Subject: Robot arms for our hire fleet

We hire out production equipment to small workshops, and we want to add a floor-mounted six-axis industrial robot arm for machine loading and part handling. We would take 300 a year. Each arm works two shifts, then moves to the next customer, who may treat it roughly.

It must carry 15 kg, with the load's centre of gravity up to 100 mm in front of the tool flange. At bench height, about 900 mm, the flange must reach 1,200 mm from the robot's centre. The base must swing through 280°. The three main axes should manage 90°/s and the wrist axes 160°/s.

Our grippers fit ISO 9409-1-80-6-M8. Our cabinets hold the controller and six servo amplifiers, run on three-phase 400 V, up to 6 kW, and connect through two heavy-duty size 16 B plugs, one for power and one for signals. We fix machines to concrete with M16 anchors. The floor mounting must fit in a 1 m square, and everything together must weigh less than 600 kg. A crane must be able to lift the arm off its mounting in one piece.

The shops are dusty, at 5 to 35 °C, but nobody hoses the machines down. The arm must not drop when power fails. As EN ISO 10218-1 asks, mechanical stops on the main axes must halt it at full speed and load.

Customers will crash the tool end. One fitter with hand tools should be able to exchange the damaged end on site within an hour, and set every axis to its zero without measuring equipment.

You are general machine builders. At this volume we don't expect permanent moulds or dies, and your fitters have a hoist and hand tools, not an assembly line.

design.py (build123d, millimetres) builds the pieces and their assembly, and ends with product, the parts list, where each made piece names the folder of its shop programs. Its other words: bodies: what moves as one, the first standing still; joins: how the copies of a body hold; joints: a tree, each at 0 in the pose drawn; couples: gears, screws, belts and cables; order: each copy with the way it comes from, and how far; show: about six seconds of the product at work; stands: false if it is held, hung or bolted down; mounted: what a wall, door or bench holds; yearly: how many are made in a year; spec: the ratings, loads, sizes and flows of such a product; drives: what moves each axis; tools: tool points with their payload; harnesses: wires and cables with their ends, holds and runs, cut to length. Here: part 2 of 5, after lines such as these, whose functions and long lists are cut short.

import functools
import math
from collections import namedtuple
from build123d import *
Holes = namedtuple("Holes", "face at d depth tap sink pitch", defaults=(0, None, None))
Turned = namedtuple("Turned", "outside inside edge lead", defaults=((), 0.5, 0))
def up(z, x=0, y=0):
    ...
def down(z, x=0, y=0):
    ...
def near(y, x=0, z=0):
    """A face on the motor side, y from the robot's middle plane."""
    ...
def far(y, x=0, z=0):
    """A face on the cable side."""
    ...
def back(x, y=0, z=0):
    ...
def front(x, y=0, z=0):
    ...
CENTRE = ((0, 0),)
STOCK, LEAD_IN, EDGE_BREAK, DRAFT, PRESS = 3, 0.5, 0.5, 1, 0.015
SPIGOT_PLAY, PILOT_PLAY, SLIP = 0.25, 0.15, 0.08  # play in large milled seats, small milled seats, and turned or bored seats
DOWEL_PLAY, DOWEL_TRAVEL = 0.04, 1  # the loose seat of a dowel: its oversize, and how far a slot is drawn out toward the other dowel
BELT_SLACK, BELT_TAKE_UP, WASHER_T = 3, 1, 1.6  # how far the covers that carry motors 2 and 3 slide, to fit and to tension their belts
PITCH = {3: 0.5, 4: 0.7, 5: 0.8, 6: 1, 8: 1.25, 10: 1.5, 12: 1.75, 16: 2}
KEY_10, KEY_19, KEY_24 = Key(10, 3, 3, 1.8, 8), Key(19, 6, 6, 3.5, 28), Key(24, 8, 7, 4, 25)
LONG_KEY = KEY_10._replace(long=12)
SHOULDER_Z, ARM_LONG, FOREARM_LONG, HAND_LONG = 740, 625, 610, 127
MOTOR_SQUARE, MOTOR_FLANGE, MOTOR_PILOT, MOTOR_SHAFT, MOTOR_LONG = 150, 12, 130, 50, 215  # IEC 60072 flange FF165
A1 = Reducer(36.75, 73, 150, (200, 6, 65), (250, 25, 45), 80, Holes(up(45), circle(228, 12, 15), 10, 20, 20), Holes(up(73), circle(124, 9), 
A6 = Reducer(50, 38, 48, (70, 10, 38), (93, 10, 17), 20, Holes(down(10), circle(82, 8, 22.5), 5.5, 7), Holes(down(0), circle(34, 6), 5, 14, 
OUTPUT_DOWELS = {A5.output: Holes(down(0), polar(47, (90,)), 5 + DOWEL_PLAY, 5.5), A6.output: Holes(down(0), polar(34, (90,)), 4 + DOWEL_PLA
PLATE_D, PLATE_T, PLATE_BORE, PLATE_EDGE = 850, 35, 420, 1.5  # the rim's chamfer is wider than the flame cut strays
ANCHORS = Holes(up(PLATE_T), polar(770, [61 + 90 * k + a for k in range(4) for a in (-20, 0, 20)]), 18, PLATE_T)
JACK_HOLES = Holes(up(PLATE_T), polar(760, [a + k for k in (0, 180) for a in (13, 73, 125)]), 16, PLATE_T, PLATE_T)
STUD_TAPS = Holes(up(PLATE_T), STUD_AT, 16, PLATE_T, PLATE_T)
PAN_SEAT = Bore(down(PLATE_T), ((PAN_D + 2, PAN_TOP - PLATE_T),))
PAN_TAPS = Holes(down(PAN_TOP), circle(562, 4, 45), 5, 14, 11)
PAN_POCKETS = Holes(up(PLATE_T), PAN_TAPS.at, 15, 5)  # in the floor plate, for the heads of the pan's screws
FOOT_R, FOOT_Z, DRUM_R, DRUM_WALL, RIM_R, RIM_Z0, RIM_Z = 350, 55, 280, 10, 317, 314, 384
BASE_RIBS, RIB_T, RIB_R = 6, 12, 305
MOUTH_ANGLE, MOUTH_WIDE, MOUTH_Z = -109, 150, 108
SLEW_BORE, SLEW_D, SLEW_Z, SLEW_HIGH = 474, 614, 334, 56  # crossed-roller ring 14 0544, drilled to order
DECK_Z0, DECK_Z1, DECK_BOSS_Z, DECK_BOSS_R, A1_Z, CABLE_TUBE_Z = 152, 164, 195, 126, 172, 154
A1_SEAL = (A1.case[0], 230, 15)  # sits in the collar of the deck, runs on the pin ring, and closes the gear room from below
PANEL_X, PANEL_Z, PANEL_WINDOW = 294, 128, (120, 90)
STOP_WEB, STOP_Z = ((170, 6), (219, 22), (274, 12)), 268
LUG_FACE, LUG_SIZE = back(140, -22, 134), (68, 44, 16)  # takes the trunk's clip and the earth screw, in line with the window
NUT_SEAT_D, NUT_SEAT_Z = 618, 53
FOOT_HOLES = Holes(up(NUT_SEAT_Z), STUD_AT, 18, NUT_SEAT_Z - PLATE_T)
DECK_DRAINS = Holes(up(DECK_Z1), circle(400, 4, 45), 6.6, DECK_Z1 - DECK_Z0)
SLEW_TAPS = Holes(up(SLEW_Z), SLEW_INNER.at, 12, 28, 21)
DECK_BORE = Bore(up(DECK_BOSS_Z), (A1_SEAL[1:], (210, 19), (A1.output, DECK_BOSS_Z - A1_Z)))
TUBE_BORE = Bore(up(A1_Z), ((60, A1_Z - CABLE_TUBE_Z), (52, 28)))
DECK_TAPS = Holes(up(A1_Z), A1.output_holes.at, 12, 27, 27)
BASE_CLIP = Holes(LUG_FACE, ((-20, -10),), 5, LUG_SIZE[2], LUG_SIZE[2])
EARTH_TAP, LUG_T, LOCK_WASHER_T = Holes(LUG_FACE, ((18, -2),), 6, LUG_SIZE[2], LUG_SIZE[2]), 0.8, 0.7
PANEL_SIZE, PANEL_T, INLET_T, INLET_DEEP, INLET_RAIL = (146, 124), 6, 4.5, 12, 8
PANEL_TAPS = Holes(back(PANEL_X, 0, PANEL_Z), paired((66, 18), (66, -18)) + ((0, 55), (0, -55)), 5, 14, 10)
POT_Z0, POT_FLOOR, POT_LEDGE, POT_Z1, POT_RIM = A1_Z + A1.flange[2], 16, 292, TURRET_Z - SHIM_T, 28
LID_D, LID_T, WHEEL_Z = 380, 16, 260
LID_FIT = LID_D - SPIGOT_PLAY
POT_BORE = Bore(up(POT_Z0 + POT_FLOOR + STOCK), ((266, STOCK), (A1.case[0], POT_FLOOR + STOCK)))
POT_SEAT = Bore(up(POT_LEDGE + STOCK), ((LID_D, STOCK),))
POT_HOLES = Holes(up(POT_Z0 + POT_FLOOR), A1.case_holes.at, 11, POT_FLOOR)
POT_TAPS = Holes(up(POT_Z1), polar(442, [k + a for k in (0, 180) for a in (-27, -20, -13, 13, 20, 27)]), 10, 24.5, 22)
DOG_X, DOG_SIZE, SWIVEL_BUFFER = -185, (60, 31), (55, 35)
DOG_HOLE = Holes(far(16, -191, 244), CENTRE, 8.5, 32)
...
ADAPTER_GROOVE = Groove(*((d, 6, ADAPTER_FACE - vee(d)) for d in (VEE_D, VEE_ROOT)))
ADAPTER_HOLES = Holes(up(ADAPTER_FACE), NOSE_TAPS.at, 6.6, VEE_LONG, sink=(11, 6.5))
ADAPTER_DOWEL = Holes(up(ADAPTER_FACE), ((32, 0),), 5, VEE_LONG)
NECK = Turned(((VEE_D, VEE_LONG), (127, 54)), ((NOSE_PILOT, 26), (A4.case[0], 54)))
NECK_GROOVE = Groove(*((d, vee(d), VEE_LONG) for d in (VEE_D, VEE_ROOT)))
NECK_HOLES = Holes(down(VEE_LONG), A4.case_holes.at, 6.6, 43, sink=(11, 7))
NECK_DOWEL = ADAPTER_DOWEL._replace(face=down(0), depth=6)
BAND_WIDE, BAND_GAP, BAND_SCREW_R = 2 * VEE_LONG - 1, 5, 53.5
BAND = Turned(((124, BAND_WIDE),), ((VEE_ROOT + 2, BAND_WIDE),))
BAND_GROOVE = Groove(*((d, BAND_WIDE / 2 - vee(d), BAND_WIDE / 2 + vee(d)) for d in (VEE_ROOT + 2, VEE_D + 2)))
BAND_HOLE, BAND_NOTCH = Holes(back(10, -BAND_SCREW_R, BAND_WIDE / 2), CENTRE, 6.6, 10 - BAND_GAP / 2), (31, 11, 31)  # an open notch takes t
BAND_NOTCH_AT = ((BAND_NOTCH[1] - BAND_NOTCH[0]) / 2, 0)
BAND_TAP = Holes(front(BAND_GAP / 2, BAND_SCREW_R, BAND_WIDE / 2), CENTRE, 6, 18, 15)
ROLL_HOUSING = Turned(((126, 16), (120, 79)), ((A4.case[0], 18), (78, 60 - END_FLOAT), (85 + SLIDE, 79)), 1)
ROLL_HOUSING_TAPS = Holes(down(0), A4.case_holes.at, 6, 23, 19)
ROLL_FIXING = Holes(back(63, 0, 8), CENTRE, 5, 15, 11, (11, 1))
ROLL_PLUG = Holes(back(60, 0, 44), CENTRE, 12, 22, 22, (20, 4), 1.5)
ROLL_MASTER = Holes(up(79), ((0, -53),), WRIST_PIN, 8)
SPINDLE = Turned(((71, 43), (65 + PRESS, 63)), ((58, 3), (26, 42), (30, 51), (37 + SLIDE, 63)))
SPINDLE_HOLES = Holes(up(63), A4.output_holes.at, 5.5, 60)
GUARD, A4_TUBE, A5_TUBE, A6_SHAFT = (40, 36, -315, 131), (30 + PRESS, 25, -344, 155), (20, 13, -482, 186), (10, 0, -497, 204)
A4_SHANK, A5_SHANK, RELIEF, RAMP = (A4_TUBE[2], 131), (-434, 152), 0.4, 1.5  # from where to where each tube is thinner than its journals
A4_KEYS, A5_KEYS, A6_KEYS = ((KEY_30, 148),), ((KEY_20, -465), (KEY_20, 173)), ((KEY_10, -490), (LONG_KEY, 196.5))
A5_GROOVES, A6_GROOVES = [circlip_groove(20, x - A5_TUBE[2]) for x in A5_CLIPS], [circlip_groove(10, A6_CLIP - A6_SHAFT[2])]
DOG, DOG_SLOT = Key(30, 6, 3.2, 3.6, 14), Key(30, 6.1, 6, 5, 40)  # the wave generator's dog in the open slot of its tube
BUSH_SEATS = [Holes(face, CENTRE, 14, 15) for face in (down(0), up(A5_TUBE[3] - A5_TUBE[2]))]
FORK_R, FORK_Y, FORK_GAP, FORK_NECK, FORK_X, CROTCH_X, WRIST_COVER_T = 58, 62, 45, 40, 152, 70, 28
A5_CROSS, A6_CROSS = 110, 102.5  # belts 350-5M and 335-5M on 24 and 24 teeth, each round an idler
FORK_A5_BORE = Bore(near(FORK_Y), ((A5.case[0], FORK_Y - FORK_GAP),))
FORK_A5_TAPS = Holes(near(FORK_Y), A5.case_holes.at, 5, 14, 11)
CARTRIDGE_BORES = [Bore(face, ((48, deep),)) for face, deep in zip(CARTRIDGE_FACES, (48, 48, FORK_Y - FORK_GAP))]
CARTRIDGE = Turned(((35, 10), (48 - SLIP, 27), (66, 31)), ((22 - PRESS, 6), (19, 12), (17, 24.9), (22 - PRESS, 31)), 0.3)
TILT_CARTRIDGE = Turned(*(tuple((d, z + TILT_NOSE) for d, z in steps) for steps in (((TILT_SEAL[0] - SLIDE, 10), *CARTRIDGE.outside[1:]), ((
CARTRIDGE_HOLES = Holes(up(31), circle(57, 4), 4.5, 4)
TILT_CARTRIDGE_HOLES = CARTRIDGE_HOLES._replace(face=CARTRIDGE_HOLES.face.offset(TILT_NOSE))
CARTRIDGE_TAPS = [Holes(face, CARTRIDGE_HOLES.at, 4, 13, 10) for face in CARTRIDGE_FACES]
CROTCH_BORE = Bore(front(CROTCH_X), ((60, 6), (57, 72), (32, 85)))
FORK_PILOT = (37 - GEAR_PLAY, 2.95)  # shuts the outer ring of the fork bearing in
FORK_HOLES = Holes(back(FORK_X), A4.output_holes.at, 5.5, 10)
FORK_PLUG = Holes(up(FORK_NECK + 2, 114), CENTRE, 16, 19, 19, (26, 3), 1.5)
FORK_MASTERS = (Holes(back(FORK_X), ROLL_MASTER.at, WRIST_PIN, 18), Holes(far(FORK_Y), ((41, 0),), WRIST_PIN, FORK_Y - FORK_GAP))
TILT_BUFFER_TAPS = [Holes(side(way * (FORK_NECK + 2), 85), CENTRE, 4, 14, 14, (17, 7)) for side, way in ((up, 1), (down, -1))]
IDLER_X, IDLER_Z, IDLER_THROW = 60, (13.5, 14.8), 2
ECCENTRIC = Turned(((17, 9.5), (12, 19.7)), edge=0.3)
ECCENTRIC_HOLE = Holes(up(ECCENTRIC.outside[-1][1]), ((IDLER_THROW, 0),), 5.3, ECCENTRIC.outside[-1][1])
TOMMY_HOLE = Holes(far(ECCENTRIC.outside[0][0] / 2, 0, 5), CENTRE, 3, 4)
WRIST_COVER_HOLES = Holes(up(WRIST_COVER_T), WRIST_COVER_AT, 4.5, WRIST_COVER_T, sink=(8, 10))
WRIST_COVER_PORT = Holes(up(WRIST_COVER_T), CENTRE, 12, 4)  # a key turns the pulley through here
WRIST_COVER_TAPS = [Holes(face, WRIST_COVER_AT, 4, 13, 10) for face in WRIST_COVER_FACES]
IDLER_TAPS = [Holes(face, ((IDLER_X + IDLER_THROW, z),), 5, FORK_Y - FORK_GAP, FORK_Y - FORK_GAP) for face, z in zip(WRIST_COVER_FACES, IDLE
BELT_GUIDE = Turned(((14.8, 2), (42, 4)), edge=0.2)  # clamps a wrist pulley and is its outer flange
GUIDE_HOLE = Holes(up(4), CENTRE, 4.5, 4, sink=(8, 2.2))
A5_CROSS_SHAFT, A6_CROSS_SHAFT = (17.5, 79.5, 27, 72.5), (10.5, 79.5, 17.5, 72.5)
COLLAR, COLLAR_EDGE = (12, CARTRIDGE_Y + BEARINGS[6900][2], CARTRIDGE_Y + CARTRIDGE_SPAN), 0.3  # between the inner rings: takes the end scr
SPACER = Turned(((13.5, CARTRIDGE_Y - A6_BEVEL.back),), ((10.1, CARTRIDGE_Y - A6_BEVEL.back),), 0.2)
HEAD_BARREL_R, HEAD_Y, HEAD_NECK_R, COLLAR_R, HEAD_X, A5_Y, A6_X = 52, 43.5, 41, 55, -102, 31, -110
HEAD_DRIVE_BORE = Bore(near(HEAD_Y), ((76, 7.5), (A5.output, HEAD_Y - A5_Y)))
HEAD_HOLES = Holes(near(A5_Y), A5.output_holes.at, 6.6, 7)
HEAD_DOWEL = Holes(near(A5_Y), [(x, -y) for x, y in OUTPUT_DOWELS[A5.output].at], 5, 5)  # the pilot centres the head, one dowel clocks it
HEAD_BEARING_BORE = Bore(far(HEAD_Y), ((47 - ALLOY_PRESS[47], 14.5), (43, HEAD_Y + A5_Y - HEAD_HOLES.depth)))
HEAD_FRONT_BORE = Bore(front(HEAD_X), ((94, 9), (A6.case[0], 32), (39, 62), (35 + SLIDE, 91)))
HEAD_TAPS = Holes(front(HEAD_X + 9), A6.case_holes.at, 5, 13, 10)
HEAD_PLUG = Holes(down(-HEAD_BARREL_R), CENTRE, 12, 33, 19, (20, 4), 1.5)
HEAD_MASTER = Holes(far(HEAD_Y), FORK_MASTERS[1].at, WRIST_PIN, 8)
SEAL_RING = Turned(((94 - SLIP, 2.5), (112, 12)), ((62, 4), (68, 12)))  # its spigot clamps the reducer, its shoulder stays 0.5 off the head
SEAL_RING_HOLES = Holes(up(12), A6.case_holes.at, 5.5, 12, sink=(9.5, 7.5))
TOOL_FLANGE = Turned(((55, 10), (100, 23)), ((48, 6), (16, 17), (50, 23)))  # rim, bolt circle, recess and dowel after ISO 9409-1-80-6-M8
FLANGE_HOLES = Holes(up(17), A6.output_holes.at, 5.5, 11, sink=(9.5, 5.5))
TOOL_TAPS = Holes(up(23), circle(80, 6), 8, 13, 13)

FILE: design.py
TOOL_DOWEL = Holes(up(23), ((0, 40),), 8, 13)
FLANGE_DOWEL = OUTPUT_DOWELS[A6.output]._replace(face=FLANGE_HOLES.face, d=4, depth=FLANGE_HOLES.depth)
SEAL_RING_MASTER = Holes(SEAL_RING_HOLES.face, TOOL_DOWEL.at, TOOL_DOWEL.d, 6)

# ---------------------------------------------------------------- features


def outline(face, points, radius=0):
    """A polygon on a face, its corners rounded."""
    with BuildSketch(face) as sketch:
        with BuildLine():
            turning = sum(a[0] * b[1] - b[0] * a[1] for a, b in zip(points, [*points[1:], points[0]]))
            Polyline(*(points if turning > 0 else points[::-1]), close=True)
        make_face()
        if radius:
            fillet(sketch.vertices(), radius)
    return sketch.sketch


def oblong(face, wide, high, radius):
    with BuildSketch(face) as sketch:
        RectangleRounded(wide, high, radius)
    return sketch.sketch


def discs(face, d, at=CENTRE):
    with BuildSketch(face) as sketch:
        with Locations(*at):
            Circle(d / 2)
    return sketch.sketch


def slots(face, size, grow=0, at=CENTRE):
    with BuildSketch(face) as sketch:
        with Locations(*at):
            SlotOverall(size[0] + grow, size[1] + grow)
    return sketch.sketch


def hexagon(face, flats):
    with BuildSketch(face) as sketch:
        RegularPolygon(flats / 2, 6, major_radius=False)
    return sketch.sketch


def arch(face, radius, drop, foot, corner):
    """A round head about the face's origin, with straight flanks down to a foot of half width foot."""
    angle = math.acos(radius / math.hypot(foot, drop)) - math.atan2(drop, foot)
    x, y = radius * math.cos(angle), radius * math.sin(angle)
    with BuildSketch(face) as sketch:
        with BuildLine():
            Polyline((-x, y), (-foot, -drop), (foot, -drop), (x, y))
            ThreePointArc((x, y), (0, radius), (-x, y))
        make_face()
        fillet(sketch.vertices().group_by(Axis.Y)[0], corner)
    return sketch.sketch


def spin(points, face=Plane.XY, mode=Mode.ADD):
    """Revolves a half section (radius, height, and a corner radius if it has one) about the face's z axis."""
    with BuildSketch(Plane(face.origin, face.x_dir, -face.y_dir)) as section:
        Polygon(*[p[:2] for p in points], align=None)
        for p in points:
            if len(p) > 2:
                fillet(section.vertices().sort_by_distance((p[0], p[1], 0))[0], p[2])
    revolve(section.sketch, Axis(face.origin, face.z_dir), mode=mode)


def sleeve(d, bore, z0, z1, face=Plane.XY, mode=Mode.ADD):
    spin([(bore / 2, z0), (d / 2, z0), (d / 2, z1), (bore / 2, z1)], face, mode)


def contour(steps, edge, side):
    """Corners (radius, z) of a stepped outside (side 1) or bore (side -1), every standing edge chamfered."""
    points, z0 = [], 0
    for k, (d, z1) in enumerate(steps):
        r = d / 2
        first = k == 0 or side * (d - steps[k - 1][0]) > 2 * edge
        last = k == len(steps) - 1 or side * (d - steps[k + 1][0]) > 2 * edge
        points += [(r - side * edge, z0), (r, z0 + edge)] if first else [(r, z0)]
        points += [(r, z1 - edge), (r - side * edge, z1)] if last else [(r, z1)]
        z0 = z1
    return points


def outer_contour(shape):
    points = contour(shape.outside, shape.edge, 1)
    r = points[1][0]
    return [(r - 0.4 * shape.lead, 0), (r, shape.lead), *points[2:]] if shape.lead else points


def cut_groove(groove):
    (d, z0, z1), (floor, z2, z3) = groove
    beyond = d / 2 + math.copysign(0.2, d - floor)
    spin([(beyond, z0), (d / 2, z0), (floor / 2, z2), (floor / 2, z3), (d / 2, z1), (beyond, z1)], mode=Mode.SUBTRACT)


def turn(shape):
    inside = contour(shape.inside, shape.edge, -1) or [(0, 0), (0, shape.outside[-1][1])]
    spin(outer_contour(shape) + inside[::-1])


def bore(*bores):
    """Stepped bores, each step with its lead-in."""
    for b in bores:
        points, top = [(0, 0)], 0
        for d, depth in b.steps:
            points += [(d / 2 + LEAD_IN, -top), (d / 2, -top - LEAD_IN), (d / 2, -depth)]
            top = depth
        spin(points + [(0, -top)], b.face, Mode.SUBTRACT)


def core(*bores):
    """The same bores as they are cast, with stock on walls and shoulders."""
    for b in bores:
        points, top = [(0, 2 * STOCK)], -2 * STOCK
        for d, depth in b.steps:
            floor = depth + (STOCK + 1 if (d, depth) == b.steps[-1] else -STOCK)
            if floor > 0:
                points += [(d / 2 - STOCK, -top), (d / 2 - STOCK, -floor)]
                top = floor
        spin(points + [(0, -top)], b.face, Mode.SUBTRACT)


def drill(*patterns):
    """Clearance holes, counterbores, and threads at their major diameter over the tap drill."""
    cutters = []
    for h in patterns:
        steps = [h.sink] * bool(h.sink) + [(h.d, h.tap or h.depth)]
        if 0 < h.tap < h.depth:
            steps.append((h.d - (h.pitch or PITCH[h.d]), h.depth))
        tops = [0] + [depth for _, depth in steps]
        with BuildPart() as hole:
            spin([(0, 0), *[p for (d, depth), top in zip(steps, tops) for p in ((d / 2, -top), (d / 2, -depth))], (0, -h.depth)])
        cutters += [h.face.location * Pos(*at) * hole.part for at in h.at]
    add(cutters, mode=Mode.SUBTRACT)


def slot_centres(h):
    return [(x, y - (BELT_SLACK - BELT_TAKE_UP) / 2) for x, y in h.at]


def tension_slots(h):
    """Counterbored holes drawn out along the belt"""
    for d, depth, taper in ((h.sink[0] + 2 * EDGE_BREAK, 2 * EDGE_BREAK, 45), (*h.sink, 0), (h.d, h.depth, 0)):
        with BuildSketch(h.face) as sketch:
            with Locations(*slot_centres(h)):
                SlotCenterToCenter(BELT_SLACK + BELT_TAKE_UP, d, rotation=90)
        extrude(sketch.sketch, -depth, taper=taper, mode=Mode.SUBTRACT)


def dowel_slot(h):
    """Face, length and width of the slot for the second of two dowels; it points at the first"""
    first, second = (h.face.from_local_coords(at) for at in h.at)
    return Plane(second, first - second, h.face.z_dir), h.d + DOWEL_PLAY + DOWEL_TRAVEL, h.d + DOWEL_PLAY


def dowel_seats(h):
    """A reamed hole and a slot, so that the distance of the two dowels may scatter."""
    face, *size = dowel_slot(h)
    drill(h._replace(at=h.at[:1]))
    extrude(slots(face, size), -h.depth, mode=Mode.SUBTRACT)


def rim_of(part, face):
    """The outline of a piece on one of its flat faces."""
    return part.faces().filter_by(face).filter_by(lambda f: face.contains(f.center(), 0.01)).sort_by(SortBy.AREA)[-1].outer_wire()


def break_mouths(*patterns):
    for h in patterns:
        r = (h.sink[0] if h.sink else h.d) / 2
        for at in h.at:
            spin([(0, 0), (r + EDGE_BREAK, 0), (r - EDGE_BREAK, -2 * EDGE_BREAK), (0, -2 * EDGE_BREAK)], Plane(h.face.location * Pos(*at)), Mode.SUBTRACT)


def face_off(face, wide=1000, high=1000):
    """Takes the stock off a cast face."""
    extrude(oblong(face, wide, high, 1), STOCK + 1, mode=Mode.SUBTRACT)


def drafted(sketch, amount, both=False, draft=DRAFT, edge=0):
    """A sketch drawn out with draft from its parting plane, its far edges rounded."""
    parting = Plane(sketch.faces()[0])
    with BuildPart() as body:
        extrude(parting.to_local_coords(sketch.faces()[0]), amount, taper=draft)
        if edge:
            fillet(body.edges().group_by(Axis.Z)[-1], edge)
        if both:
            mirror(about=Plane.XY)
    return parting.from_local_coords(body.part)


def rounded_block(sketch, amount, edge):
    """A sketch drawn out straight, the edges of both ends rounded: the shape of a core."""
    with BuildPart() as body:
        extrude(sketch, amount)
        fillet(body.faces().filter_by(Plane(sketch.faces()[0])).edges(), edge)
    return body.part


def keyway_top(key):
    return round(key.shaft / 2 + key.high - key.sunk + 0.2, 1)


def cut_keyway(key, z0, z1):
    extrude(outline(up(z0), [(0, -key.wide / 2), (keyway_top(key), -key.wide / 2), (keyway_top(key), key.wide / 2), (0, key.wide / 2)]), z1 - z0, mode=Mode.SUBTRACT)


def key_at(key, z, mode=Mode.ADD):
    """A parallel key, or its seat, on the +x side of a shaft along z."""
    with BuildSketch(back(key.shaft / 2 - key.sunk, 0, z)) as sketch:
        SlotOverall(key.long, key.wide, rotation=90)
    extrude(sketch.sketch, key.high, mode=mode)


def set_screw_hole(hub, shaft, z):
    """An M4 hole opposite the keyway."""
    return Holes(front(-hub / 2, 0, z), CENTRE, 4, (hub - shaft) / 2 + 1, (hub - shaft) / 2 + 1)


# ---------------------------------------------------------------- base


def make_floor_plate():
    with BuildPart() as plate:
        sleeve(PLATE_D, PLATE_BORE, 0, PLATE_T)
        chamfer(rim_of(plate.part, up(PLATE_T)).edges(), PLATE_EDGE)
        drill(ANCHORS, JACK_HOLES, STUD_TAPS, PAN_POCKETS)
        break_mouths(JACK_HOLES)
    return plate.part


@functools.cache
def cast_base():
    inner, seat, low = DRUM_R - DRUM_WALL, SLEW_Z + STOCK, PLATE_T - STOCK
    mouth = Plane.YZ.rotated((0, 0, MOUTH_ANGLE))
    # The cutter of the nut seat runs out in a cast furrow, and so leaves no square step
    furrow = [(NUT_SEAT_D / 2 + 3.5, FOOT_Z + 1), (NUT_SEAT_D / 2, NUT_SEAT_Z - 1.5, 2), (NUT_SEAT_D / 2 - 3.5, FOOT_Z + 1)]
    with BuildPart() as base:
        # Foot, drum, bearing flange with its rim, and the deck that carries the reducer
        spin([(inner, low), (FOOT_R, low), (FOOT_R - 1, FOOT_Z, 4), *furrow, (DRUM_R, FOOT_Z + 2, 8), (DRUM_R, RIM_Z0 - 2, 6), (RIM_R, RIM_Z0, 4),
              (RIM_R, RIM_Z + STOCK), (RIM_R - 11, RIM_Z + STOCK), (RIM_R - 11, seat), (240, seat), (240, seat + 5), (228, seat + 5), (228, RIM_Z0 - 2, 4),
              (inner, RIM_Z0 - 4, 6), (inner, DECK_Z1, 6), (DECK_BOSS_R + 2, DECK_Z1, 6), (DECK_BOSS_R, DECK_BOSS_Z + STOCK), (0, DECK_BOSS_Z + STOCK),
              (0, DECK_Z0 - 6), (90, DECK_Z0 - 6, 6), (100, DECK_Z0, 6), (inner, DECK_Z0, 6)])
        with BuildSketch(up(FOOT_Z - 2)):
            with PolarLocations(RIB_R - 15, BASE_RIBS, 30):
                RectangleRounded(30, RIB_T, 4)
        extrude(amount=RIM_Z0 - FOOT_Z + 6)
        # Hood over the drain mouth, and the step beside it
        extrude(outline(mouth.offset(inner - 12), [(-MOUTH_WIDE / 2 - 9, FOOT_Z - 8), (MOUTH_WIDE / 2 + 9, FOOT_Z - 8), (MOUTH_WIDE / 2 + 9, MOUTH_Z + 10), (-MOUTH_WIDE / 2 - 9, MOUTH_Z + 10)], 6), 38)
        revolve(outline(Plane.XZ.rotated((0, 0, -90)), [(inner + 4, FOOT_Z - 8), (RIB_R - 5, FOOT_Z - 8), (RIB_R - 6, MOUTH_Z), (inner + 4, MOUTH_Z + 10)], 5), Axis.Z, 60)
        # Frame and hood of the connector window, the stop web, and the lug under the deck
        extrude(oblong(back(inner - 14, 0, PANEL_Z), PANEL_SIZE[0] + 4, PANEL_SIZE[1] + 4, 18), PANEL_X - inner + 14)
        extrude(oblong(back(inner - 28, 0, DECK_Z1 + 4), PANEL_WINDOW[0] + 20, 30, 8), 20)
        extrude(outline(up(DECK_Z0 + 2), [*STOP_WEB, *[(x, -y) for x, y in STOP_WEB[::-1]]], 4), STOP_Z - DECK_Z0 - 2)
        extrude(oblong(up(STOP_Z, inner - 19), 44, 2 * RIB_T - 4, 4), RIM_Z0 - STOP_Z)
        extrude(oblong(LUG_FACE, *LUG_SIZE[:2], 4), -LUG_SIZE[2])
        extrude(outline(mouth.offset(inner - 30), [(-MOUTH_WIDE / 2, FOOT_Z + 3), (MOUTH_WIDE / 2, FOOT_Z + 3), (MOUTH_WIDE / 2, MOUTH_Z), (-MOUTH_WIDE / 2, MOUTH_Z)], 5), 58, mode=Mode.SUBTRACT)
        extrude(oblong(back(inner - 18, 0, PANEL_Z), *PANEL_WINDOW, 8), 60, mode=Mode.SUBTRACT)
        spin([(0, A1_Z + STOCK), (A1.output / 2 - STOCK, A1_Z + STOCK), (A1.output / 2 - STOCK + 1, A1_Z + 7), (A1_SEAL[0] / 2, A1_Z + 7), (A1_SEAL[0] / 2 + 2, A1_Z + 11),
              (A1_SEAL[1] / 2 - STOCK, A1_Z + 11), (A1_SEAL[1] / 2 - STOCK, DECK_BOSS_Z + STOCK), (0, DECK_BOSS_Z + STOCK)], mode=Mode.SUBTRACT)
        core(TUBE_BORE)
    return base.part


def make_base():
    spigot = (SLEW_BORE - SPIGOT_PLAY) / 2
    with BuildPart() as base:
        add(cast_base())
        face_off(down(PLATE_T))
        face_off(up(RIM_Z))
        sleeve(2 * FOOT_R + 2, NUT_SEAT_D, NUT_SEAT_Z, NUT_SEAT_Z + 5, mode=Mode.SUBTRACT)
        sleeve(2 * DECK_BOSS_R + 10, 0, DECK_BOSS_Z, DECK_BOSS_Z + 4, mode=Mode.SUBTRACT)
        # Spigot and seat of the slewing ring, with a relief under its outer ring
        spin([(220, SLEW_Z + 5), (spigot - LEAD_IN, SLEW_Z + 5), (spigot, SLEW_Z + 5 - LEAD_IN), (spigot, SLEW_Z), (269, SLEW_Z), (269, SLEW_Z - 1),
              (RIM_R - 8, SLEW_Z - 1), (RIM_R - 8, RIM_Z), (220, RIM_Z)], mode=Mode.SUBTRACT)
        bore(DECK_BORE, TUBE_BORE, PAN_SEAT)
        drill(FOOT_HOLES, DECK_DRAINS, SLEW_TAPS, DECK_TAPS, DRAIN_PORT, BASE_CLIP, EARTH_TAP, PANEL_TAPS, PAN_TAPS)
    return base.part


@functools.cache
def cast_gear_pot():
    """Hangs under the turret and holds the spur stage of axis 1"""
    low, top, floor, ledge = POT_Z0 - STOCK, POT_Z1 + STOCK, POT_Z0 + POT_FLOOR + STOCK, POT_LEDGE + STOCK
    with BuildPart() as pot:
        spin([(0, low), (161, low), (163, POT_LEDGE - 18, 6), (215, POT_LEDGE - 18, 6), (218, POT_Z1 - POT_RIM, 5), (234, POT_Z1 - POT_RIM, 3), (235, top), (207, top),
              (204, ledge, 6), (152, ledge, 2), (150, floor - 3, 6), (130, floor - 3, 3), (126, floor), (0, floor)])
        extrude(oblong(down(POT_LEDGE - 16, DOG_X), *DOG_SIZE, 2), POT_LEDGE - 16 - low, taper=DRAFT)  # the dog that carries the buffers
        spin([(0, low), (A1.case[0] / 2 - STOCK - 1, low), (A1.case[0] / 2 - STOCK, floor), (0, floor)], mode=Mode.SUBTRACT)
    return pot.part


def make_gear_pot():
    with BuildPart() as pot:
        add(cast_gear_pot())
        face_off(down(POT_Z0))
        face_off(up(POT_Z1))
        bore(POT_BORE, POT_SEAT)
        drill(POT_HOLES, POT_TAPS, LID_TAPS, POT_DOWELS, POT_DRAIN, DOG_HOLE, *DOG_TAPS)
    return pot.part


def drum_outside():
    floor, top = REEL_Z + REEL_WALL, REEL_TOP + STOCK
    with BuildPart() as drum:
        spin([(0, REEL_Z), (REEL_FLANGE_R + STOCK, REEL_Z), (REEL_FLANGE_R + STOCK - 0.5, floor - 1.5), (REEL_FLANGE_R - 8, floor), (REEL_R, floor, 3), (REEL_R - 1.5, REEL_SHOULDER, 14), (REEL_HUB_R + 0.5, LINER_Z + 1, 5), (REEL_HUB_R, top), (0, top)])
    return drum.part


@functools.cache
def cast_cable_drum():
    """A bell with a flange and a gate"""
    inner, throat, floor = REEL_R - REEL_WALL, LINER_SPIGOT / 2 - STOCK, REEL_Z + REEL_WALL
    with BuildPart() as drum:
        add(drum_outside())
        spin([(0, REEL_Z), (inner, REEL_Z), (inner - 1.5, REEL_SHOULDER - 3.5, 9), (throat, LINER_Z, 4), (throat, REEL_TOP + STOCK), (0, REEL_TOP + STOCK)], mode=Mode.SUBTRACT)
        gate = outline(Plane.XZ.rotated((0, 0, REEL_GATE[0])), [(REEL_R - 30, floor), (REEL_R + 6, floor), (REEL_R + 6, LINER_Z), (REEL_R - 30, LINER_Z)])
        revolve(gate, Axis.Z, REEL_GATE[1] - REEL_GATE[0], mode=Mode.SUBTRACT)
    return drum.part


def make_cable_drum():
    with BuildPart() as drum:
        add(cast_cable_drum())
        face_off(up(REEL_TOP))
        sleeve(2 * REEL_FLANGE_R, 0, 0, REEL_TOP, mode=Mode.INTERSECT)
        bore(REEL_BORE)
        drill(*REEL_TAPS, *TIE_HOLES)
    return drum.part


# ---------------------------------------------------------------- turret


def turret_block(wall, side_wall, z0, crown):
    """The eight-sided, gabled body; with a wall, the room inside it."""
    x, y, cx, cy = TURRET_X - wall, TURRET_Y - side_wall, CORNER_X - wall * 0.3, CORNER_Y - wall * 0.4
    apex = GABLE_Z - wall * 1.2
    with BuildPart() as block:
        add(drafted(outline(up(z0), [(x, -cy), (x, cy), (cx, y), (-cx, y), (-x, cy), (-x, -cy), (-cx, -y), (cx, -y)], 22), GABLE_Z - z0))
        with BuildSketch(Plane.XZ) as gable:
            Polygon((-300, z0), (300, z0), (300, apex - 300 * GABLE_SLOPE), (0, apex), (-300, apex - 300 * GABLE_SLOPE), align=None)
            fillet(gable.vertices().sort_by(Axis.Y)[-1], crown)
        extrude(amount=300, both=True, mode=Mode.INTERSECT)
        fillet([e for e in block.edges() if e.bounding_box().min.Z > BRIDGE_Z], 6)
    return block.part


@functools.cache
def turret_outside():
    with BuildPart() as turret:
        spin([(0, DISC_Z0 - STOCK), (DISC_R, DISC_Z0 - STOCK), (DISC_R - 1, DISC_Z1, 5), (0, DISC_Z1)])
        add(turret_block(0, 0, DISC_Z1, GABLE_R))
        fillet([e for e in turret.edges().filter_by(Plane.XY) if abs(e.center().Z - DISC_Z1) < 0.01 and e.length < 500], 5)
    return turret.part


@functools.cache
def cast_turret():
    inner = GAP_Y + TURRET_WALL
    with BuildPart() as cheeks:
        add(turret_block(TURRET_WALL, 13, DISC_Z1, GABLE_R + 60))
        Box(600, 2 * inner, 2000, mode=Mode.SUBTRACT)
        for side in (near, far):
            spin([(0, -1), (136, -1), (123, CHEEK_Y + STOCK - inner), (0, CHEEK_Y + STOCK - inner)], side(inner, 0, SHOULDER_Z), Mode.SUBTRACT)
            extrude(oblong(side(CHEEK_Y + STOCK, 0, FEED_RIB_Z), *FEED_RIB, 6), GAP_Y - CHEEK_Y, mode=Mode.SUBTRACT)
        for h in (CHEEK_CLIP, CHEEK_EARTH):
            extrude(discs(h.face.offset(-38), 26), 38, taper=8, mode=Mode.SUBTRACT)
    with BuildPart() as turret:
        for side, way in ((near, -1), (far, 1)):
            extrude(arch(side(PAD_Y + STOCK, 0, SHOULDER_Z), COVER_R, SHOULDER_Z - DISC_Z1 + 10, COVER_R, 4), -22)
            extrude(outline(Plane.YZ, [(way * y, z) for y, z in PAD_RUN_OUT][::way]), TURRET_X, both=True, mode=Mode.SUBTRACT)
        add(turret_outside())
        extrude(discs(up(EYE_Z - 20), 38, EYE_TAPS.at), 20 + STOCK, taper=5)
        extrude(oblong(BRACKET_TAPS.face, 104, BRACKET_HIGH + 4, 6), -9)
        extrude(oblong(CORNER_TAPS.face, *CORNER_PLATE_SIZE, 6), -4)
        add(cheeks.part, mode=Mode.SUBTRACT)
        extrude(oblong(SWITCH_TAPS.face, SWITCH_SIZE[0], 24, 4), -SWITCH_WAY.depth)
        extrude(oblong(CORNER_TAPS.face, 46, 170, 16), -16, mode=Mode.SUBTRACT)
        # The gap for the lower arm, the room under it, and the front window
        add(rounded_block(oblong(up(DISC_Z1), 2 * (TURRET_X - 4 - BRIDGE_T), 2 * GAP_Y, 8), BRIDGE_Z + 30 - DISC_Z1, 4), mode=Mode.SUBTRACT)
        extrude(oblong(back(0, 0, BRIDGE_Z + STOCK + 200), 2 * GAP_Y, 400, 6), 300, both=True, mode=Mode.SUBTRACT)
        extrude(oblong(front(-200, 0, sum(WINDOW_Z) / 2), WINDOW_WIDE, WINDOW_Z[1] - WINDOW_Z[0], 24), 100, mode=Mode.SUBTRACT)
        # Openings for the motor of axis 1, the belt drive and the cables
        with BuildSketch(up(DISC_Z0 - 10)):
            Circle(204)
            Rectangle(500, 240, mode=Mode.INTERSECT)
        extrude(amount=40, mode=Mode.SUBTRACT)
        for side in (near, far):
            extrude(arch(side(PAD_Y + 10, 0, SHOULDER_Z), 126, COVER_DROP - 28, 120, 20), -45, mode=Mode.SUBTRACT)
        extrude(oblong(far(GAP_Y - 5, 0, 500), 150, 130, 30), 22, mode=Mode.SUBTRACT)
        extrude(discs(GROMMET_FACE.offset(-5), GROMMET_HOLE), 22, mode=Mode.SUBTRACT)
        core(A2_BORE, A2_PIVOT_BORE)
    return turret.part

def make_turret():
    with BuildPart() as turret:
        add(cast_turret())
        face_off(down(DISC_Z0))
        chamfer(rim_of(turret.part, down(DISC_Z0)).edges(), EDGE_BREAK)
        face_off(up(EYE_Z))
        for side in (near, far):
            face_off(side(PAD_Y, 0, SHOULDER_Z), 320, 2 * COVER_DROP + 4)
        for taps in BUFFER_TAPS:
            face_off(taps.face, *BUFFER_PAD)
        bore(DISC_SEAT, A2_BORE, A2_PIVOT_BORE)
        drill(DISC_HOLES, FLOOR_HOLES, DISC_NIPPLES, DISC_MASTER, CHEEK_VENTS, A2_TAPS, A2_PIVOT_TAPS, CHEEK_MASTER, CHEEK_CLIP, CHEEK_EARTH,
              *COVER_TAPS, EYE_TAPS, CHEEK_GLANDS, *BUFFER_TAPS, BRACKET_TAPS, CORNER_TAPS, SWITCH_TAPS, SWITCH_WAY)
    return turret.part


def shoulder_cover_outside():
    return drafted(arch(up(-STOCK), COVER_R, COVER_DROP, COVER_R, 10), COVER_T + 2 * STOCK, draft=2, edge=7)


@functools.cache
def cast_shoulder_cover():
    with BuildPart() as cover:
        add(shoulder_cover_outside())
        add(drafted(arch(up(-STOCK), 122, 112, 122, 20), COVER_T + STOCK - 9, draft=3, edge=5), mode=Mode.SUBTRACT)
        extrude(oblong(up(-STOCK, 0, -35), 110, 100, 14), COVER_T + 2 * STOCK, taper=-3, mode=Mode.SUBTRACT)  # the belt is gauged through here
        extrude(oblong(up(-STOCK, 0, 32), 50, 80, 22), COVER_T + 2 * STOCK, taper=-3, mode=Mode.SUBTRACT)  # and the reducer greased through here
        extrude(discs(up(-STOCK, 0, -A2_BELT), MOTOR_PILOT - 3 * STOCK), COVER_T + 2 * STOCK, taper=-3, mode=Mode.SUBTRACT)
    return cover.part


def make_shoulder_cover():
    with BuildPart() as cover:
        add(cast_shoulder_cover())
        face_off(down(0))
        chamfer(rim_of(cover.part, down(0)).edges(), EDGE_BREAK)
        face_off(up(COVER_T))
        bore(A2_MOTOR_BORE)
        tension_slots(COVER_HOLES)
        drill(A2_MOTOR_TAPS, HATCH_TAPS)
    return cover.part


# ---------------------------------------------------------------- lower arm


def arm_side(face, wall=0, top=None):
    """Hub, shank and head seen along the axes; with a wall, the room inside up to top."""
    with BuildSketch(face) as side:
        Circle(HUB_R - wall)
        Rectangle(2 * (LEG_X - wall), top or ARM_LONG, align=(Align.CENTER, Align.MIN))
        if top:
            fillet(side.vertices().group_by(Axis.Y)[-1], 30)
        else:
            with Locations((0, ARM_LONG)):
                Circle(HEAD_R)
        fillet([v for v in side.vertices() if abs(abs(v.X) - LEG_X + wall) < 0.01 and (v.Y < HUB_R or not top)], 120 + wall)
    return side.sketch


@functools.cache
def arm_outside():
    return drafted(arm_side(Plane.XZ), ARM_Y, both=True, edge=10)


@functools.cache
def cast_lower_arm():
    inner, wall = SLOT_Y + ARM_WALL, ARM_WALL + 2
    with BuildPart() as room:
        extrude(outline(Plane.XZ, [*HUB_CORNER, *[(-x, z) for x, z in HUB_CORNER[::-1]]]), inner + 10, both=True)
        extrude(oblong(back(0, 0, SLOT_Z - ARM_WALL + 100), 2 * inner, 200, SLOT_R + ARM_WALL), HUB_R, both=True, mode=Mode.SUBTRACT)
        add(rounded_block(discs(near(inner + 20), 2 * (HUB_R - wall - 1)), -2 * inner - 40, 5))
        add(rounded_block(arm_side(near(inner), wall, ARM_LONG - 66), ARM_Y - ARM_WALL - inner, 5))
        extrude(discs(near(SLOT_Y, 0, ARM_LONG), 212), ARM_Y, mode=Mode.SUBTRACT)
        add(rounded_block(arm_side(far(inner), wall, ARM_LONG - 75), ARM_Y - ARM_WALL - inner, 5))
        spin([(0, 0), (104, 0), (103, -30, 6), (86, -31, 4), (82, HUB_BOSS_Y - ARM_Y, 6), (0, HUB_BOSS_Y - ARM_Y)], near(ARM_Y), Mode.SUBTRACT)
        extrude(oblong(back(70, -ARM_Y + 20), 60, 22, 10), HUB_R - 70, mode=Mode.SUBTRACT)
        for y, _ in ELBOW_BUFFER_TAPS.at:
            extrude(oblong(front(-LEG_X - 1, y, ELBOW_BUFFER_TAPS.face.origin.Z), 70, 50, 8), -ELBOW_BUFFER_TAPS.depth, mode=Mode.SUBTRACT)
        spin([(0, 0), (88, 0), (86, -33, 5), (0, -33)], far(ARM_Y), Mode.SUBTRACT)
        for h in (LEG_CLIPS, LEG_EARTH):
            extrude(discs(h.face.offset(-13), 19, h.at), 13, taper=10, mode=Mode.SUBTRACT)
    with BuildPart() as shelves:
        extrude(outline(Plane(SHELF * Plane.XZ.location), SHELF_SIDE, 2), SHELF_Y, both=True)
        for _, y in BACK_BUFFER_TAPS.at:
            extrude(oblong(Plane(SHELF * back(0, y, -SHELF_T - 50).location), GUSSET_GAP, 100, 5), 50, both=True, mode=Mode.SUBTRACT)
    with BuildPart() as arm:
        add(arm_outside())
        add(shelves.part)
        for side in (near, far):
            extrude(arch(side(CASE_Y + STOCK, 0, ARM_LONG), CASE_R, CASE_DROP, CASE_FOOT + 3, 14), -14 - STOCK)
        # The slot between the legs lets the wrist motors swing through
        extrude(oblong(back(0, 0, SLOT_Z + 400), 2 * SLOT_Y, 800, SLOT_R), 200, both=True, mode=Mode.SUBTRACT)
        extrude(discs(Plane.XZ, 2 * HUB_R - 6), SLOT_Y + 2, both=True)
        add(room.part, mode=Mode.SUBTRACT)
        for side, long in ((near, 120), (far, 190)):
            extrude(oblong(side(CASE_Y + 10, 0, 360 + long / 2), 110, long, 25), -24, mode=Mode.SUBTRACT)  # hand holes under the covers
        core(HUB_DRIVE_BORE, HUB_BEARING_BORE, A3_BORE, A3_PIVOT_BORE)
    return arm.part


def make_lower_arm():
    with BuildPart() as arm:
        add(cast_lower_arm())
        for side in (near, far):
            face_off(side(CASE_Y, 0, ARM_LONG))
            chamfer(rim_of(arm.part, side(CASE_Y)).edges(), EDGE_BREAK)
        bore(HUB_DRIVE_BORE, HUB_BEARING_BORE, A3_BORE, A3_PIVOT_BORE)
        drill(HUB_TAPS, HUB_OUTLET, HUB_CLIP, HUB_MASTER, A3_TAPS, A3_PIVOT_TAPS, LEG_MASTER, *CASE_TAPS, LEG_CLIPS, LEG_EARTH, LEG_GLANDS, ELBOW_BUFFER_TAPS, BACK_BUFFER_TAPS, HEAD_FIXING)
    return arm.part


def leg_cover_outside(high):
    return drafted(arch(up(-STOCK), CASE_R + 2, CASE_DROP, CASE_FOOT + 3, 14), high + STOCK, draft=1.2, edge=7 if high > BACK_COVER_T else 4)


def leg_cover(high, roof):
    """A dished cover on the outline of a leg's head."""
    with BuildPart() as cover:
        add(leg_cover_outside(high))
        add(drafted(arch(up(-STOCK), CASE_R - 18, CASE_DROP - 14, CASE_FOOT - 16, 14), roof + STOCK, draft=2, edge=6), mode=Mode.SUBTRACT)
    return cover.part


@functools.cache
def cast_belt_case():
    with BuildPart() as case:
        add(leg_cover(CASE_T + STOCK, CASE_T - 15))
        for b in (CASE_LID_BORE, A3_MOTOR_BORE):
            extrude(discs(b.face.offset(STOCK), b.steps[0][0] - 2 * STOCK), -20, taper=3, mode=Mode.SUBTRACT)
        extrude(slots(BELT_PORT.offset(5), BELT_PORT_SIZE), -30, mode=Mode.SUBTRACT)
    return case.part


def make_belt_case():
    with BuildPart() as case:
        add(cast_belt_case())
        face_off(down(0))
        chamfer(rim_of(case.part, down(0)).edges(), EDGE_BREAK)
        face_off(up(CASE_T))
        bore(CASE_LID_BORE, A3_MOTOR_BORE)
        tension_slots(CASE_HOLES)
        drill(CASE_RELIEFS, A3_MOTOR_TAPS, CASE_LID_TAPS)
    return case.part


def cast_leg_cover():
    return leg_cover(BACK_COVER_T, BACK_COVER_T - 6)


def make_leg_cover():
    with BuildPart() as cover:
        add(cast_leg_cover())
        face_off(down(0))
        chamfer(rim_of(cover.part, down(0)).edges(), EDGE_BREAK)
        drill(BACK_COVER_HOLES)
        break_mouths(BACK_COVER_HOLES)
    return cover.part


# ---------------------------------------------------------------- forearm


def forearm_side(face, wall, x1):
    """The wedge between the cone and the motor box."""
    slope = (RIDGE_Z - CONE_R) / (BOX_X0 - CONE_X)
    z0, z1 = CONE_R - 14 - wall, RIDGE_Z - wall + slope * (x1 - BOX_X0)
    return outline(face, [(CONE_X - 14 + wall, -z0), (x1, -z1), (x1, z1), (CONE_X - 14 + wall, z0)], 26 - wall)


@functools.cache
def forearm_outside():
    with BuildPart() as forearm:
        add(drafted(forearm_side(Plane.XZ, 0, BOX_X0 + 50), FOREARM_Y, both=True, draft=2, edge=20))
        add(drafted(outline(Plane.XZ, [(BOX_X0, -BOX_Z), (BOX_X1 + 40, -BOX_Z), (BOX_X1 + 40, BOX_Z), (BOX_X0, BOX_Z)], 12), FOREARM_Y, both=True, edge=5))
        add(drafted(outline(Plane(SPINE * Plane.XZ.location), [(-240, -40), (160, -40), (160, 0), (-240, 0)], 14), 19, both=True, draft=3, edge=5))
        spin([(0, -20), (25, -20), (24, 0), (0, 0)], Plane(SPINE * Pos(*FOREARM_GLAND.at[0])))
        spin([(0, NOSE_X - STOCK), (NOSE_R - 1, NOSE_X - STOCK), (CONE_R, CONE_X, 30), (50, CONE_X + 62), (0, CONE_X + 62)], Plane.YZ)
        # A ramp on each side ends in the lug that meets the elbow buffer
        for side in (-1, 1):
            with BuildPart() as ramp:
                add(drafted(outline(Plane.XZ, [(CONE_X - 6, -99), (-157, 2), (-144, LUG_TOP), (CONE_X - 6, LUG_TOP)], 8), 110, both=True, draft=2))
                extrude(outline(Plane.XY, [(CONE_X - 10, side * 40), (-130, side * 40), (-130, side * 106), (-170, side * 106), (CONE_X - 10, side * 82)]), 100, both=True, mode=Mode.INTERSECT)
        split(bisect_by=back(BOX_X1 + STOCK), keep=Keep.BOTTOM)
    return forearm.part


@functools.cache
def cast_forearm():
    inner = FOREARM_Y - FOREARM_WALL
    with BuildPart() as room:
        add(rounded_block(forearm_side(near(inner), FOREARM_WALL + 2, BULKHEAD_X - 10), -2 * inner, 13))
        spin([(0, NOSE_X + 20), (NOSE_R - 2, NOSE_X + 20, 5), (CONE_R - 8, CONE_X - 1, 22), (44, CONE_X + 55), (0, CONE_X + 55)], Plane.YZ)
        spin([(0, 0), (76, 0), (72, FOREARM_BOSS_Y - FOREARM_Y, 6), (0, FOREARM_BOSS_Y - FOREARM_Y)], near(FOREARM_Y), Mode.SUBTRACT)
        extrude(oblong(down(-60, 0, -A3_Y), 22, 40, 10), 90, mode=Mode.SUBTRACT)
        spin([(0, 0), (70, 0), (67, -20, 4), (0, -20)], far(FOREARM_Y), Mode.SUBTRACT)
        add(rounded_block(oblong(back(BULKHEAD_X - 1), 2 * inner, 2 * BOX_Z - 18, 8), BOX_X1 - BULKHEAD_X - 17, 5))
        extrude(oblong(back(BOX_X1 - 30), 2 * inner - 16, 2 * BOX_Z - 32, 10), 40)
        spin([(0, 0), (43, 0), (49, -6), (36, -14), (31, -24), (0, -24)], BULKHEAD_BORE.face, Mode.SUBTRACT)
    with BuildPart() as forearm:
        add(forearm_outside())
        add(room.part, mode=Mode.SUBTRACT)
        core(FOREARM_DRIVE_BORE, FOREARM_BEARING_BORE, BULKHEAD_BORE, NOSE_BORE)
    return forearm.part


def make_forearm():
    with BuildPart() as forearm:
        add(cast_forearm())
        for face in (back(BOX_X1), front(NOSE_X)):
            face_off(face)
            chamfer(rim_of(forearm.part, face).edges(), EDGE_BREAK)
        bore(FOREARM_DRIVE_BORE, FOREARM_BEARING_BORE, BULKHEAD_BORE, NOSE_BORE, *SERVICE_BORES)
        extrude(slots(near(FOREARM_Y, SIGHT_X), SIGHT_SIZE, at=SIGHT_AT), -18, mode=Mode.SUBTRACT)
        extrude(oblong(COUPLING_PORT, *COUPLING_PORT_SIZE), -18, mode=Mode.SUBTRACT)
        extrude(oblong(BOX_CLIP_PAD, *BOX_CLIP_PAD_SIZE, 10), 2, mode=Mode.SUBTRACT)
        drill(FOREARM_TAPS, FOREARM_OUTLET, FOREARM_MASTER, NOSE_TAPS, RETAINER_TAPS, BOX_TAPS, BOX_DOWELS, FOREARM_GLAND, FOREARM_PLUG, BREATHER_TAP, BOX_CLIP, BOX_EARTH,
              BOX_FIXING, CONE_FIXING)
        break_mouths(BOX_FIXING)
    return forearm.part


# ---------------------------------------------------------------- wrist


def fork_side(face):
    """Round about axis 5, waisted toward the roll joint."""
    with BuildSketch(face) as side:
        Circle(FORK_R + 1)
        Rectangle(FORK_X - 3, 2 * FORK_NECK + 2, align=(Align.MIN, Align.CENTER))
        fillet(side.vertices().group_by(Axis.X)[-1], 10)
        fillet([v for v in side.vertices() if 0 < v.X < FORK_R], 90)
    return side.sketch


@functools.cache
def fork_outside():
    with BuildPart() as fork:
        add(drafted(fork_side(Plane.XZ), FORK_Y + STOCK, both=True))
        spin([(0, FORK_X - 22), (44, FORK_X - 22), (59, FORK_X - 9, 3), (59, FORK_X + 10), (0, FORK_X + 10)], Plane.YZ)
        add(drafted(oblong(Plane.XZ, 2 * (FORK_X + FORK_PILOT[1] + STOCK), 200, 10), 80, both=True), mode=Mode.INTERSECT)
    return fork.part


@functools.cache
def cast_wrist_fork():
    with BuildPart() as fork:
        add(fork_outside())
        gap = [(-80, -80), (CROTCH_X + 44, -80), (CROTCH_X + 44, -55), (CROTCH_X, -33), (CROTCH_X, 33), (CROTCH_X + 44, 55), (CROTCH_X + 44, 80), (-80, 80)]
        add(rounded_block(outline(near(FORK_GAP), gap, 4), -2 * FORK_GAP, 3), mode=Mode.SUBTRACT)
        core(FORK_A5_BORE, *CARTRIDGE_BORES)
        extrude(discs(front(CROTCH_X - 5), 57 - 2 * STOCK), -77 + STOCK, mode=Mode.SUBTRACT)
    return fork.part


def make_wrist_fork():
    pilot, high = FORK_PILOT[0] / 2, FORK_PILOT[1]
    with BuildPart() as fork:
        add(cast_wrist_fork())
        for side in (near, far):
            face_off(side(FORK_Y))
        spin([(0, high), (pilot - LEAD_IN, high), (pilot, high - LEAD_IN), (pilot, 0), (70, 0), (70, 10), (0, 10)], back(FORK_X), Mode.SUBTRACT)
        bore(FORK_A5_BORE, *CARTRIDGE_BORES, CROTCH_BORE)
        drill(FORK_A5_TAPS, *CARTRIDGE_TAPS, FORK_HOLES, FORK_PLUG, *FORK_MASTERS, *TILT_BUFFER_TAPS, *WRIST_COVER_TAPS, *IDLER_TAPS)
    return fork.part


def wrist_cover_outside():
    return drafted(fork_side(up(-STOCK)), WRIST_COVER_T + STOCK, draft=2, edge=7)


@functools.cache
def cast_wrist_cover():
    with BuildSketch(up(-STOCK)) as pocket:
        Circle(48.5)
        Rectangle(A6_CROSS, 54, align=(Align.MIN, Align.CENTER))
        with Locations(((A5_CROSS + A6_CROSS) / 2, 0)):
            SlotCenterToCenter(A5_CROSS - A6_CROSS, 69)
        fillet([v for v in pocket.vertices() if abs(abs(v.Y) - 27) < 0.01], 20)
    with BuildPart() as cover:
        add(wrist_cover_outside())
        add(drafted(pocket.sketch, WRIST_COVER_T + STOCK - 4, draft=2, edge=4), mode=Mode.SUBTRACT)
        add(drafted(oblong(up(-STOCK, IDLER_X + 16), 68, 70, 20), WRIST_COVER_T + STOCK - 4.5, draft=2, edge=3), mode=Mode.SUBTRACT)  # room for the idler
    return cover.part


def make_wrist_cover():
    with BuildPart() as cover:
        add(cast_wrist_cover())
        face_off(down(0))
        chamfer(rim_of(cover.part, down(0)).edges(), EDGE_BREAK)
        drill(WRIST_COVER_HOLES, WRIST_COVER_PORT)
        break_mouths(WRIST_COVER_HOLES)
    return cover.part


@functools.cache
def head_outside():
    with BuildPart() as head:
        add(drafted(discs(Plane.XZ, 2 * HEAD_BARREL_R), HEAD_Y + STOCK, both=True, draft=2))
        spin([(0, 0), (HEAD_NECK_R, 0), (HEAD_NECK_R, -74, 5), (COLLAR_R, -85, 3), (COLLAR_R, HEAD_X - STOCK + 1), (0, HEAD_X - STOCK - 0.5)], Plane.YZ)
    return head.part


@functools.cache
def cast_wrist_head():
    with BuildPart() as head:
        add(head_outside())
        core(HEAD_FRONT_BORE)
        extrude(discs(far(HEAD_Y + 5), 43 - 2 * STOCK), -HEAD_BEARING_BORE.steps[-1][1] - 5 + STOCK, mode=Mode.SUBTRACT)
    return head.part


def make_wrist_head():
    with BuildPart() as head:
        add(cast_wrist_head())
        for face in (near(HEAD_Y), far(HEAD_Y), front(HEAD_X)):
            face_off(face, 120, 120)
        bore(HEAD_DRIVE_BORE, HEAD_BEARING_BORE, HEAD_FRONT_BORE)
        drill(HEAD_HOLES, HEAD_DOWEL, HEAD_TAPS, HEAD_PLUG, HEAD_MASTER)
    return head.part


# ---------------------------------------------------------------- turned and milled pieces


def turned(shape, *patterns, groove=None):
    with BuildPart() as piece:
        turn(shape)
        if groove:
            cut_groove(groove)
        if patterns:
            drill(*patterns)
    return piece.part


def make_cable_tube():
    return turned(CABLE_TUBE)


def make_cable_liner():
    return turned(LINER, LINER_TAPS, *LINER_HOLES)


def make_a2_input_cover():
    return turned(A2_COVER, A2_COVER_HOLES, A2_PORTS)


def make_a3_input_cover():
    return turned(A3_COVER, A3_COVER_HOLES, A3_PORTS)


def make_shoulder_pivot():
    return turned(A2_PIVOT, A2_PIVOT_HOLES)


def make_elbow_pivot():
    return turned(A3_PIVOT, A3_PIVOT_HOLES)


def make_case_lid():
    return turned(CASE_LID, CASE_LID_HOLES)


def make_adapter_ring():
    return turned(ADAPTER, ADAPTER_HOLES, ADAPTER_DOWEL, groove=ADAPTER_GROOVE)


def make_wrist_neck():
    return turned(NECK, NECK_HOLES, NECK_DOWEL, groove=NECK_GROOVE)


def make_wrist_clamp():
    """One half of the band."""
    with BuildPart() as half:
        turn(BAND)
        cut_groove(BAND_GROOVE)
        split(bisect_by=back(BAND_GAP / 2))
        extrude(slots(BAND_HOLE.face, BAND_NOTCH, at=(BAND_NOTCH_AT,)), BAND_NOTCH[2], mode=Mode.SUBTRACT)
        drill(BAND_HOLE, BAND_TAP)
    return half.part


def make_roll_housing():
    return turned(ROLL_HOUSING, ROLL_HOUSING_TAPS, ROLL_PLUG, ROLL_FIXING, ROLL_MASTER)


def make_roll_spindle():
    return turned(SPINDLE, SPINDLE_HOLES)


def make_cartridge():
    return turned(CARTRIDGE, CARTRIDGE_HOLES)


def make_tilt_cartridge():
    return turned(TILT_CARTRIDGE, TILT_CARTRIDGE_HOLES)


def make_spacer():
    return turned(SPACER)

def make_eccentric():
    return turned(ECCENTRIC, ECCENTRIC_HOLE, TOMMY_HOLE)


def make_belt_guide():
    return turned(BELT_GUIDE, GUIDE_HOLE)


def make_seal_carrier():
    return turned(SEAL_RING, SEAL_RING_HOLES, SEAL_RING_MASTER)


def make_tool_flange():
    with BuildPart() as flange:
        add(turned(TOOL_FLANGE, FLANGE_HOLES, TOOL_TAPS, TOOL_DOWEL, FLANGE_DOWEL))
        break_mouths(FLANGE_HOLES, TOOL_TAPS, TOOL_DOWEL)
    return flange.part


def make_pot_lid():
    with BuildPart() as lid:
        extrude(discs(up(0), LID_FIT), LID_T)
        bore(LID_SEAL_BORE, LID_MOTOR_BORE)
        dowel_seats(LID_DOWELS)
        drill(LID_HOLES, LID_MOTOR_TAPS, LID_PLUG, MAST_TAPS)
    return lid.part


def make_motor_plate():
    with BuildPart() as plate:
        extrude(oblong(up(0), *MOTOR_PLATE_SIZE), MOTOR_PLATE_T)
        chamfer(plate.edges().filter_by(Plane.XY), EDGE_BREAK)
        bore(*PLATE_BORES)
        for b in PLATE_BORES[:2]:
            extrude(slots(b.face.rotated((0, 0, 90)), MOTOR_SLOT), -MOTOR_PLATE_T, mode=Mode.SUBTRACT)
        dowel_seats(PLATE_DOWELS)
        drill(PLATE_HOLES, PLATE_TAPS)
        break_mouths(PLATE_HOLES)
    return plate.part


def journals(size, shank=None):
    """Corners (radius, z) of a ground shaft: a lead-in at each end, and a ramp from the thinner shank up to each journal."""
    d, _, x0, x1 = size
    r, thin = d / 2, (d - RELIEF) / 2
    points = [(r, x0 + RAMP)]
    if shank:
        points = [*points, (r, shank[0]), (thin, shank[0] + RAMP)] if shank[0] > x0 else [(thin, x0 + RAMP)]
        points += [(thin, shank[1] - RAMP), (r, shank[1])]
    return [(radius, x - x0) for radius, x in ((r - RELIEF, x0), *points, (r, x1 - RAMP), (r - RELIEF, x1))]


def long_shaft(size, seats=(), shank=None, grooves=()):
    d, inside, x0, x1 = size
    with BuildPart() as shaft:
        if seats:
            spin([(inside / 2, 0), *journals(size, shank), (inside / 2, x1 - x0)])
        else:
            sleeve(d, inside, 0, x1 - x0)
        for key, x in seats:
            key_at(key, x - x0, Mode.SUBTRACT)
        for groove in grooves:
            cut_groove(groove)
    return shaft.part


def make_guard_tube():
    return long_shaft(GUARD)


def make_a4_drive_tube():
    with BuildPart() as tube:
        add(long_shaft(A4_TUBE, A4_KEYS, A4_SHANK))
        key_at(DOG_SLOT, 0, Mode.SUBTRACT)
    return tube.part


def make_a5_drive_tube():
    with BuildPart() as tube:
        add(long_shaft(A5_TUBE, A5_KEYS, A5_SHANK, A5_GROOVES))
        drill(*BUSH_SEATS)
    return tube.part


def make_a6_drive_shaft():
    return long_shaft(A6_SHAFT, A6_KEYS, grooves=A6_GROOVES)


def end_tap(size):
    return Holes(up(size[1] - size[0]), CENTRE, 4, 13, 10)


def cross_shape(size):
    return Turned(((KEY_10.shaft, COLLAR[1] - size[0]), (COLLAR[0], COLLAR[2] - size[0]), (KEY_10.shaft, size[1] - size[0])), edge=COLLAR_EDGE)


def cross_seats(size):
    return [(key, y - size[0]) for key, y in zip((KEY_10, LONG_KEY), size[2:])]


def cross_shaft(size):
    with BuildPart() as shaft:
        turn(cross_shape(size))
        for key, z in cross_seats(size):
            key_at(key, z, Mode.SUBTRACT)
        drill(end_tap(size))
    return shaft.part


def make_a5_cross_shaft():
    return cross_shaft(A5_CROSS_SHAFT)


def make_a6_cross_shaft():
    return cross_shaft(A6_CROSS_SHAFT)


# ---------------------------------------------------------------- gears and pulleys


def flank(module, teeth, backlash, over):
    """(radius, half angle) of a 20 degree involute tooth at its root, base and middle, and a little over its tip."""
    pitch, pressure = module * teeth / 2, math.radians(20)
    base, root, tip = pitch * math.cos(pressure), pitch - 1.25 * module, pitch + module + over
    half = (math.pi * module / 2 - backlash) / (2 * pitch) + math.tan(pressure) - pressure
    low = max(base, root + 0.2)
    return [(r, half - math.tan(a := math.acos(min(1, base / r))) + a) for r in (root, low, (low + tip) / 2, tip)]
